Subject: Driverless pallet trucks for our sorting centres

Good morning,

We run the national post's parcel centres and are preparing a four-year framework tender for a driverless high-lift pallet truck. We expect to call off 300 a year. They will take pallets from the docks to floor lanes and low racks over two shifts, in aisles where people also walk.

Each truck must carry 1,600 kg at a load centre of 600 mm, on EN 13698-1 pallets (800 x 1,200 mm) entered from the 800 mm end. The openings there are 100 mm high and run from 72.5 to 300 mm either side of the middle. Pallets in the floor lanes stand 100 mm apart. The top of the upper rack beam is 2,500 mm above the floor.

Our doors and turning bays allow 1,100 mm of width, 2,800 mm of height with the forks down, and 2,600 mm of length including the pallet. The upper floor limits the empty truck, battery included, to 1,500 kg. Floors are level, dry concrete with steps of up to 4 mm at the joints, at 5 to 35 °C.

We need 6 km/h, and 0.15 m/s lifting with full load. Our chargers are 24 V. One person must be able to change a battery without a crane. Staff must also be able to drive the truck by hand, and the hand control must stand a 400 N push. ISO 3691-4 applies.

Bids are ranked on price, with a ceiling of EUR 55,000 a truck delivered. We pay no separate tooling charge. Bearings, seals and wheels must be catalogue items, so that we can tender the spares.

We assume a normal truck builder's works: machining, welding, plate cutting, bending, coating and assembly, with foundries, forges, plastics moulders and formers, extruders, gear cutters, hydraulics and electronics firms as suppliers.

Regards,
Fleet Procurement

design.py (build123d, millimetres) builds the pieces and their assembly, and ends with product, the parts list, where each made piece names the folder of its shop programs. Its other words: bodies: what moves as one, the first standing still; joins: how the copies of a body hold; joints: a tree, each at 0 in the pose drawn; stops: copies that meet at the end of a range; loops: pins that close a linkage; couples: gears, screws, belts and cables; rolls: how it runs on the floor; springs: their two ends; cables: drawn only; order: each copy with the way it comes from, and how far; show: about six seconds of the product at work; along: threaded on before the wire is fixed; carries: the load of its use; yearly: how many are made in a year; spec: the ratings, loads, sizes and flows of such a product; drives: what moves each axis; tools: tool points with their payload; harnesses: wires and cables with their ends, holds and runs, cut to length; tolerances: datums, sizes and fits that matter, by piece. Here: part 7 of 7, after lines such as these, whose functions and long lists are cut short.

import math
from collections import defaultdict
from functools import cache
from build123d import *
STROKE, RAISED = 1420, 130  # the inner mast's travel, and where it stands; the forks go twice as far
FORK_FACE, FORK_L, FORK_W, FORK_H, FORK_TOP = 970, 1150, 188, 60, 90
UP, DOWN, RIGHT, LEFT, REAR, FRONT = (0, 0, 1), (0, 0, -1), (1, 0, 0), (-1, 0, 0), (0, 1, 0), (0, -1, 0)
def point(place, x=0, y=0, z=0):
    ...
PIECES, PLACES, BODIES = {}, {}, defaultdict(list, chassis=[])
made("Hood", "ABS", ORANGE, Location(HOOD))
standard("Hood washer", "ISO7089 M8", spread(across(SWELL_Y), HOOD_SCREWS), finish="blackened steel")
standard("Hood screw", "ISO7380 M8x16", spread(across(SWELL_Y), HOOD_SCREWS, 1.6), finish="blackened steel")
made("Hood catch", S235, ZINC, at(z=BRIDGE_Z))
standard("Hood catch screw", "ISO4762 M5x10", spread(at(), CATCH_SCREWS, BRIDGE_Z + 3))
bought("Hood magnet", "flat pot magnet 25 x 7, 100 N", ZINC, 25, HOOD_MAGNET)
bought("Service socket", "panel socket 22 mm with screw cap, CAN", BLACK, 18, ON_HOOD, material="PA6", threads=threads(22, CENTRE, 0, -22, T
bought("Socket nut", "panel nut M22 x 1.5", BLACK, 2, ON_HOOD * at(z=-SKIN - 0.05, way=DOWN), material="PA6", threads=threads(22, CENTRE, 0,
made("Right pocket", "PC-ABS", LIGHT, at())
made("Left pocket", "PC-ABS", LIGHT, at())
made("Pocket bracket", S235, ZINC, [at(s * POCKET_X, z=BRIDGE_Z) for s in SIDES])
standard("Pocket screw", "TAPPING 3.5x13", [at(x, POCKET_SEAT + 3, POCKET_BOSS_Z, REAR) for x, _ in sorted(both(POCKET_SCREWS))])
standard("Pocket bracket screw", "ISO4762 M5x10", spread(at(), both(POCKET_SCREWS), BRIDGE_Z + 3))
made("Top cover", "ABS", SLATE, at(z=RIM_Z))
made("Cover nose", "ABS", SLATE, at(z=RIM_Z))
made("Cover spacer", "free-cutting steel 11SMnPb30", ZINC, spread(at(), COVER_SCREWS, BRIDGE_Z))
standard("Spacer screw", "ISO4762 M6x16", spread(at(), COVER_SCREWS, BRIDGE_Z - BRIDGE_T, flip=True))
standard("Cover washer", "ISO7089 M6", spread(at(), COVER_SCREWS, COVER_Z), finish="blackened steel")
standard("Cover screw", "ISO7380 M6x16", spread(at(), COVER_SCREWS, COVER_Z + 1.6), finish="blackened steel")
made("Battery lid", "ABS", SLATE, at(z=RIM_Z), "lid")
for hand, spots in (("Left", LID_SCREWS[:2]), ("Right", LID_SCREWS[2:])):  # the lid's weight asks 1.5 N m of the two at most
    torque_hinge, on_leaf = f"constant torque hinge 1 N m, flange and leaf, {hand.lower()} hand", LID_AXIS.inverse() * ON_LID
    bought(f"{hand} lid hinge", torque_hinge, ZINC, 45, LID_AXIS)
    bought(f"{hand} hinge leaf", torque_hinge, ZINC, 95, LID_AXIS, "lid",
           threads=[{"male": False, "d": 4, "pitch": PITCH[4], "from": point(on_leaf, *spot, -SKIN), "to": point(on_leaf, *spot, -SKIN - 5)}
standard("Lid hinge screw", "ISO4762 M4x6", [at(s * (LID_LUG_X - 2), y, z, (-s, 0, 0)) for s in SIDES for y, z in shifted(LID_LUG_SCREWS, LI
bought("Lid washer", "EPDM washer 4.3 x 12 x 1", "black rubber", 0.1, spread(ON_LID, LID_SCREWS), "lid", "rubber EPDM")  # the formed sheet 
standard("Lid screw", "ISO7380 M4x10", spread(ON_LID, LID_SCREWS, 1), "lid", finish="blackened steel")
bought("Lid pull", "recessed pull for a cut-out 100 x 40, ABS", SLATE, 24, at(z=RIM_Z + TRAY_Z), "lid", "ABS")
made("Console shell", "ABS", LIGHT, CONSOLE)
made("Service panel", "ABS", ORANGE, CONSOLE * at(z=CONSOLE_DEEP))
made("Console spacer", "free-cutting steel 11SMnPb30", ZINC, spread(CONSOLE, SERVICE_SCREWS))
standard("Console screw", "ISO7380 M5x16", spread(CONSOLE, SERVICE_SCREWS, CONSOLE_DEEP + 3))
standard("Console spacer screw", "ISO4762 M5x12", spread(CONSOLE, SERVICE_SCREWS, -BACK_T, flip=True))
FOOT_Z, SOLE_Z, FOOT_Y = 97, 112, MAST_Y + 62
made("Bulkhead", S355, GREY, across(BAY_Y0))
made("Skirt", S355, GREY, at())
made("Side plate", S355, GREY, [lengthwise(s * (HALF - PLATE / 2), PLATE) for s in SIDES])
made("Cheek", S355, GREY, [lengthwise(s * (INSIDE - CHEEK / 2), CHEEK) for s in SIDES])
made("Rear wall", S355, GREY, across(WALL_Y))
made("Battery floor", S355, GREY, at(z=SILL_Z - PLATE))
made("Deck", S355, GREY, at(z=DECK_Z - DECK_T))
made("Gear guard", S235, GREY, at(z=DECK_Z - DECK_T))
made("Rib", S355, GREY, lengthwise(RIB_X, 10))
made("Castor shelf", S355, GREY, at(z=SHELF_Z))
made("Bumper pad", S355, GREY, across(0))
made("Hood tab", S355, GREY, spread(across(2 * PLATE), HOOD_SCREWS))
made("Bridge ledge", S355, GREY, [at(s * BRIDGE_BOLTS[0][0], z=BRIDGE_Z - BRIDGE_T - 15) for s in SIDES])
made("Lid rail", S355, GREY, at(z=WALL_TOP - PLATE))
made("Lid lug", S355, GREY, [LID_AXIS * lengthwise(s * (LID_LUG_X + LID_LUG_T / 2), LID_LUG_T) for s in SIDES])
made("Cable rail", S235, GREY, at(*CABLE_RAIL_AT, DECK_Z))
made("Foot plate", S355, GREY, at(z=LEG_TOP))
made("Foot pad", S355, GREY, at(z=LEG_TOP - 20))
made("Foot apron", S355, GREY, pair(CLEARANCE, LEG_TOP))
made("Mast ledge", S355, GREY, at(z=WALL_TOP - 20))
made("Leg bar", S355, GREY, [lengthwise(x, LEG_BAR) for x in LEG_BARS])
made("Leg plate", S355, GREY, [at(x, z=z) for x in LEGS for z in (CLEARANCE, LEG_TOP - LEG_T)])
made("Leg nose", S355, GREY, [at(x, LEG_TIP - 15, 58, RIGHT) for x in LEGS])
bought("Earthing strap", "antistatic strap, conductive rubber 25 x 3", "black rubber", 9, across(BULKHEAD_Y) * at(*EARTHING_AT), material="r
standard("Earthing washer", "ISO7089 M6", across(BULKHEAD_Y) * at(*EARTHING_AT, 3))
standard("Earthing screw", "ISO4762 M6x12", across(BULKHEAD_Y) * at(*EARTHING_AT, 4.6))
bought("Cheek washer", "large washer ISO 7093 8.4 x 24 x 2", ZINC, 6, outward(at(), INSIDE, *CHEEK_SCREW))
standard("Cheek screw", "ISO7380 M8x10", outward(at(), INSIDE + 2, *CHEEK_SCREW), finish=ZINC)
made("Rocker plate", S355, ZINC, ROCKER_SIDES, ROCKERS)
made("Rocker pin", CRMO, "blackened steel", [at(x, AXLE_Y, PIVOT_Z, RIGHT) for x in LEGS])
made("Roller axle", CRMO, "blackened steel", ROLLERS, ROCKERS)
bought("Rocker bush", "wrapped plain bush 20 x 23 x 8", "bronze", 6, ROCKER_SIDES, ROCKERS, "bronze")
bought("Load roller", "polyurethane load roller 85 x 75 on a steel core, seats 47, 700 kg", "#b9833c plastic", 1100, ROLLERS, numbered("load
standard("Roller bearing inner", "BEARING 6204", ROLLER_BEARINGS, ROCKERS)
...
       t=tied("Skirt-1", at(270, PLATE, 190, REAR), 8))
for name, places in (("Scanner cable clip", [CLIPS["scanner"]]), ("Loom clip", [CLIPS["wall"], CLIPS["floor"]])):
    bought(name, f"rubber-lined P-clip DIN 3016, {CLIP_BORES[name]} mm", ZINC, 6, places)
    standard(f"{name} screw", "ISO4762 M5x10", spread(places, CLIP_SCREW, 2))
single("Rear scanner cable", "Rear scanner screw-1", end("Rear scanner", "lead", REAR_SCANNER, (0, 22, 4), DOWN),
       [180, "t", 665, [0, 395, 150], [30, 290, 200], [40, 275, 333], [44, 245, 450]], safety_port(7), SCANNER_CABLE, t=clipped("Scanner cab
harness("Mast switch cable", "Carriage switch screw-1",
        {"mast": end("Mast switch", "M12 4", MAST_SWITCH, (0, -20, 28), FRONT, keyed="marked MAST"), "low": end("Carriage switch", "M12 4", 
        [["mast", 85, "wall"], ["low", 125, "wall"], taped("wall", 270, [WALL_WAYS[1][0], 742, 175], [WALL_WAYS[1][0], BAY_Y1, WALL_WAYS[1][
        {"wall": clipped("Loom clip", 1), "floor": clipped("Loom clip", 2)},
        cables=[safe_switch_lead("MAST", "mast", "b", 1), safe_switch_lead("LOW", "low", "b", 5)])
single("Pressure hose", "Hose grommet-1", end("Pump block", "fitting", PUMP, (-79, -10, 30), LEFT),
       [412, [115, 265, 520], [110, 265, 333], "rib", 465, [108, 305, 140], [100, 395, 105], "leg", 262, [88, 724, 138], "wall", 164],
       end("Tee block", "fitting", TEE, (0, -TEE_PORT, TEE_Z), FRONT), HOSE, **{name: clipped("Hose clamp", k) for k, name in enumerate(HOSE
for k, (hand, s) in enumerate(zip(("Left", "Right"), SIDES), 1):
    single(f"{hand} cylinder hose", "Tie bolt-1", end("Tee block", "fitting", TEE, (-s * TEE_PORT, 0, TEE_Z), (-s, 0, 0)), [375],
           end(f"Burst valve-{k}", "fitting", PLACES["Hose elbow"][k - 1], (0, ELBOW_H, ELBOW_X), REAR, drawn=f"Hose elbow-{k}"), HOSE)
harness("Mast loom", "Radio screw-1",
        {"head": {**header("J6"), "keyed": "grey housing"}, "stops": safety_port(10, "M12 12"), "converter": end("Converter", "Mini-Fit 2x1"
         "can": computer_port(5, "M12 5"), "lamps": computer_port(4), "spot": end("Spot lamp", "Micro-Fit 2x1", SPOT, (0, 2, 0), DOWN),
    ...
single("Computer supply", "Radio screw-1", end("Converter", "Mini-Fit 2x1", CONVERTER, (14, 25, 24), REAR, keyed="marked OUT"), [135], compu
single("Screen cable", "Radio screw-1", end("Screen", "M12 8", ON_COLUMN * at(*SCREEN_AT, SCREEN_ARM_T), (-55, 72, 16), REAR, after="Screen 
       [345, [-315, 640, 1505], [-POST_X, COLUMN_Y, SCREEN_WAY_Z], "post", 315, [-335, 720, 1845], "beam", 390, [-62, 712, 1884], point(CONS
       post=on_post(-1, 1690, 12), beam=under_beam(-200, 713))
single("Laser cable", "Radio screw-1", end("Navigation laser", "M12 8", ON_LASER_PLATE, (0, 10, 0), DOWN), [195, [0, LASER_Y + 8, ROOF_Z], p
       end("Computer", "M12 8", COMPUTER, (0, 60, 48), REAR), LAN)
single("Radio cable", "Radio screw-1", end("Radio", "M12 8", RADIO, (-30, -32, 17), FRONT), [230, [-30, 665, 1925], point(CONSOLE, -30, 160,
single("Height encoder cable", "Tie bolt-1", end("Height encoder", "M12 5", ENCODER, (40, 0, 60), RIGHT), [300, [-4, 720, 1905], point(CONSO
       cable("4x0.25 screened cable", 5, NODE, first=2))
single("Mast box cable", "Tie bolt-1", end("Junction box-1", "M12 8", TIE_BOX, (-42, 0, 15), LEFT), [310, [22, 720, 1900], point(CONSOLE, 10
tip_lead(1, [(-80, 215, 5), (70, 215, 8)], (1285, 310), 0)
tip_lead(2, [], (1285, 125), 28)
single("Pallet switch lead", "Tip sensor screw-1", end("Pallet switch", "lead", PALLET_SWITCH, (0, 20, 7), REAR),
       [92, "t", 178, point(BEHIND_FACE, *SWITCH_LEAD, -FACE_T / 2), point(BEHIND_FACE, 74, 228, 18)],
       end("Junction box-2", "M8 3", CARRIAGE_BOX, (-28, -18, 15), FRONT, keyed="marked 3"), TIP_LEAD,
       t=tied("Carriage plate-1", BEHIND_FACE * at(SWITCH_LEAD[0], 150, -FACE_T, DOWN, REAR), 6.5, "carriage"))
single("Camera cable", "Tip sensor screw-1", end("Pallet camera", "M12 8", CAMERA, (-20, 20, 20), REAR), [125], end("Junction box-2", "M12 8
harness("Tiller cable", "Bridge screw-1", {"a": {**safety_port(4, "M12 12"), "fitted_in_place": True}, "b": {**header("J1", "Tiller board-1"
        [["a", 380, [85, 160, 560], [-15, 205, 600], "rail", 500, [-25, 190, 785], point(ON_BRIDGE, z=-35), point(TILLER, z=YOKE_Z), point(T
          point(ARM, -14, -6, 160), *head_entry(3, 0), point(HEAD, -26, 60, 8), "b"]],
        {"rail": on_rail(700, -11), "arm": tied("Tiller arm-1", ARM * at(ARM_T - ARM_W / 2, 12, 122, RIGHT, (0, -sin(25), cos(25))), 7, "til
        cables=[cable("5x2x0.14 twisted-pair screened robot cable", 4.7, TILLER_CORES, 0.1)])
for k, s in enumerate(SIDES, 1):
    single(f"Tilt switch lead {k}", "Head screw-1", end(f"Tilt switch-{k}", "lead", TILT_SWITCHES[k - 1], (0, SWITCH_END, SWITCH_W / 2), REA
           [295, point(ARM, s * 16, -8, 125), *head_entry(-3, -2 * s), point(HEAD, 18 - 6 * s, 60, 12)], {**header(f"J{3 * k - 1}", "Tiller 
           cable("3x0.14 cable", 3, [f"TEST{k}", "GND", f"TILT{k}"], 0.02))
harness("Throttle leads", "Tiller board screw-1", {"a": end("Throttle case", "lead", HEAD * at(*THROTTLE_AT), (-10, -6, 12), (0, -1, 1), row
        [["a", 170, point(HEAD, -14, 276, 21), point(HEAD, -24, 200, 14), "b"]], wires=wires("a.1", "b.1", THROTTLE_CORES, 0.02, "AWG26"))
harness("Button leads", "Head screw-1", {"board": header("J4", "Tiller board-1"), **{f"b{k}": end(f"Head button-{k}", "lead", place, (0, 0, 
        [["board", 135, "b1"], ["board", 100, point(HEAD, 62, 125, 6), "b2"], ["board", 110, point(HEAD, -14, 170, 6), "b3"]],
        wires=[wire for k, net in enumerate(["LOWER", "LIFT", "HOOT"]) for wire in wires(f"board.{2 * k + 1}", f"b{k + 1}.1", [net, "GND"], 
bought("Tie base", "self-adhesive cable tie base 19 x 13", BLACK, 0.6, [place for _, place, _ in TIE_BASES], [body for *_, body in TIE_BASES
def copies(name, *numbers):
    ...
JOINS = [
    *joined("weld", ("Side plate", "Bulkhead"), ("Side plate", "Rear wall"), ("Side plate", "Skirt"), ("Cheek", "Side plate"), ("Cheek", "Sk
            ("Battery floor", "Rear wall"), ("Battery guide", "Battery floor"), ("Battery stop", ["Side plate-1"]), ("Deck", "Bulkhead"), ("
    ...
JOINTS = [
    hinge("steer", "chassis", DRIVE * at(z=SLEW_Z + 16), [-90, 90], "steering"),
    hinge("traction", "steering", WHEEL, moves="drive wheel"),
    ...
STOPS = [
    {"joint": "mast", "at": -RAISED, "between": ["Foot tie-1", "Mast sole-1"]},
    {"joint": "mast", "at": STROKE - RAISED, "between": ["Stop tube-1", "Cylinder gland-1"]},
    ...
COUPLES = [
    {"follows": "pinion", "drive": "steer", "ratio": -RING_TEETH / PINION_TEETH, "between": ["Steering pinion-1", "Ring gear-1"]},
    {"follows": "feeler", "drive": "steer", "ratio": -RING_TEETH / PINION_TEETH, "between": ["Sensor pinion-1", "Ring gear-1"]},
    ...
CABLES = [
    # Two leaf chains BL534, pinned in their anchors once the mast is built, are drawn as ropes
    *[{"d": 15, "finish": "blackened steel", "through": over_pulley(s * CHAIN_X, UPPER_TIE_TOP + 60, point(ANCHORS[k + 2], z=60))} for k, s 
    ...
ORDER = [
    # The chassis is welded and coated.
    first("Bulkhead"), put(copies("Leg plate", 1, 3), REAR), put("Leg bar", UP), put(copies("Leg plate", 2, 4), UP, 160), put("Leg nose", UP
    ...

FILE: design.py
product = {
    "name": "Driverless high-lift pallet truck",
    "yearly": 300,
    "pieces": PIECES,
    "bodies": BODIES,
    "joins": JOINS,
    "joints": JOINTS,
    "stops": STOPS,
    "couples": COUPLES,
    "loops": [{"between": ["strut rod", "yoke"], "at": list(STRUT_ENDS[1]), "axis": RIGHT}],
    "springs": [{"copy": "Castor spring-1", "from": ["chassis", point(ON_CASTOR, z=CASTOR_SPRING)], "to": ["castor ram", point(ON_CASTOR)]}],
    "cables": CABLES,
    "harnesses": HARNESSES,
    "rolls": {"along": REAR, "driven_by": "traction", "wheels": [["traction", "Drive wheel-1"], ["castor wheel", "Castor wheel-1"], *[[f"load roller {k}", f"Load roller-{k}"] for k in (1, 2, 3, 4)]]},
    "drives": [
        {"joint": "traction", "by": ["Traction motor-1", "Traction rotor-1"], "rated": 150, "peak": 300, "speed": 840, "brake": True, "with": "steer"},  # 7.4 N m x 21
        {"joint": "steer", "by": ["Steering motor-1", "Steering shaft-1"], "rated": 200, "peak": 300, "speed": 75},  # 45 N m x 5
        {"joint": "mast", "by": ["Cylinder base-1", "Plunger-1"], "rated": 38000, "peak": 45000, "speed": 75, "brake": True},
    ],
    "tools": [{"on": "Fork-2", "at": [0, FORK_FACE + 600, FORK_TOP + 2 * RAISED], "payload_kg": 1600}],
    "carries": [{"on": copies("Fork"), "newtons": 15700}],
    "spec": {"grams": 1250000, "volts": 24, "size": [996, None, 2505],
             "flows": [{"of": "hydraulic oil", "bar": 180, "in": point(elbow, y=ELBOW_H - 3, z=ELBOW_X), "out": point(cylinder, z=SOLE_Z + BASE_H + 20), "bore": 6} for elbow, cylinder in zip(PLACES["Hose elbow"], CYLINDERS)],
             "loads": [{"in": "Cylinder barrel-1", "bar": 180}, {"on": "Tiller grip-1", "newtons": 400, "way": REAR}]},
    "tolerances": {"together": [["Foot tie", "Inner rail"]]},
    "order": ORDER,
    "show": [
        {"move": {"traction": -360}, "seconds": 1.4},
        {"move": {"mast": STROKE - RAISED}, "seconds": 2},
        {"move": {"mast": 0}, "seconds": 1.6},
        {"move": {"traction": 0}, "seconds": 1.2},
        {"move": {"tiller tilt": 50}, "seconds": 0.6},
        {"move": {"steer": 70, "tiller swivel": 70}, "seconds": 0.8},
        {"move": {"steer": 0, "tiller swivel": 0, "tiller tilt": 0}, "seconds": 0.8},
    ],
}
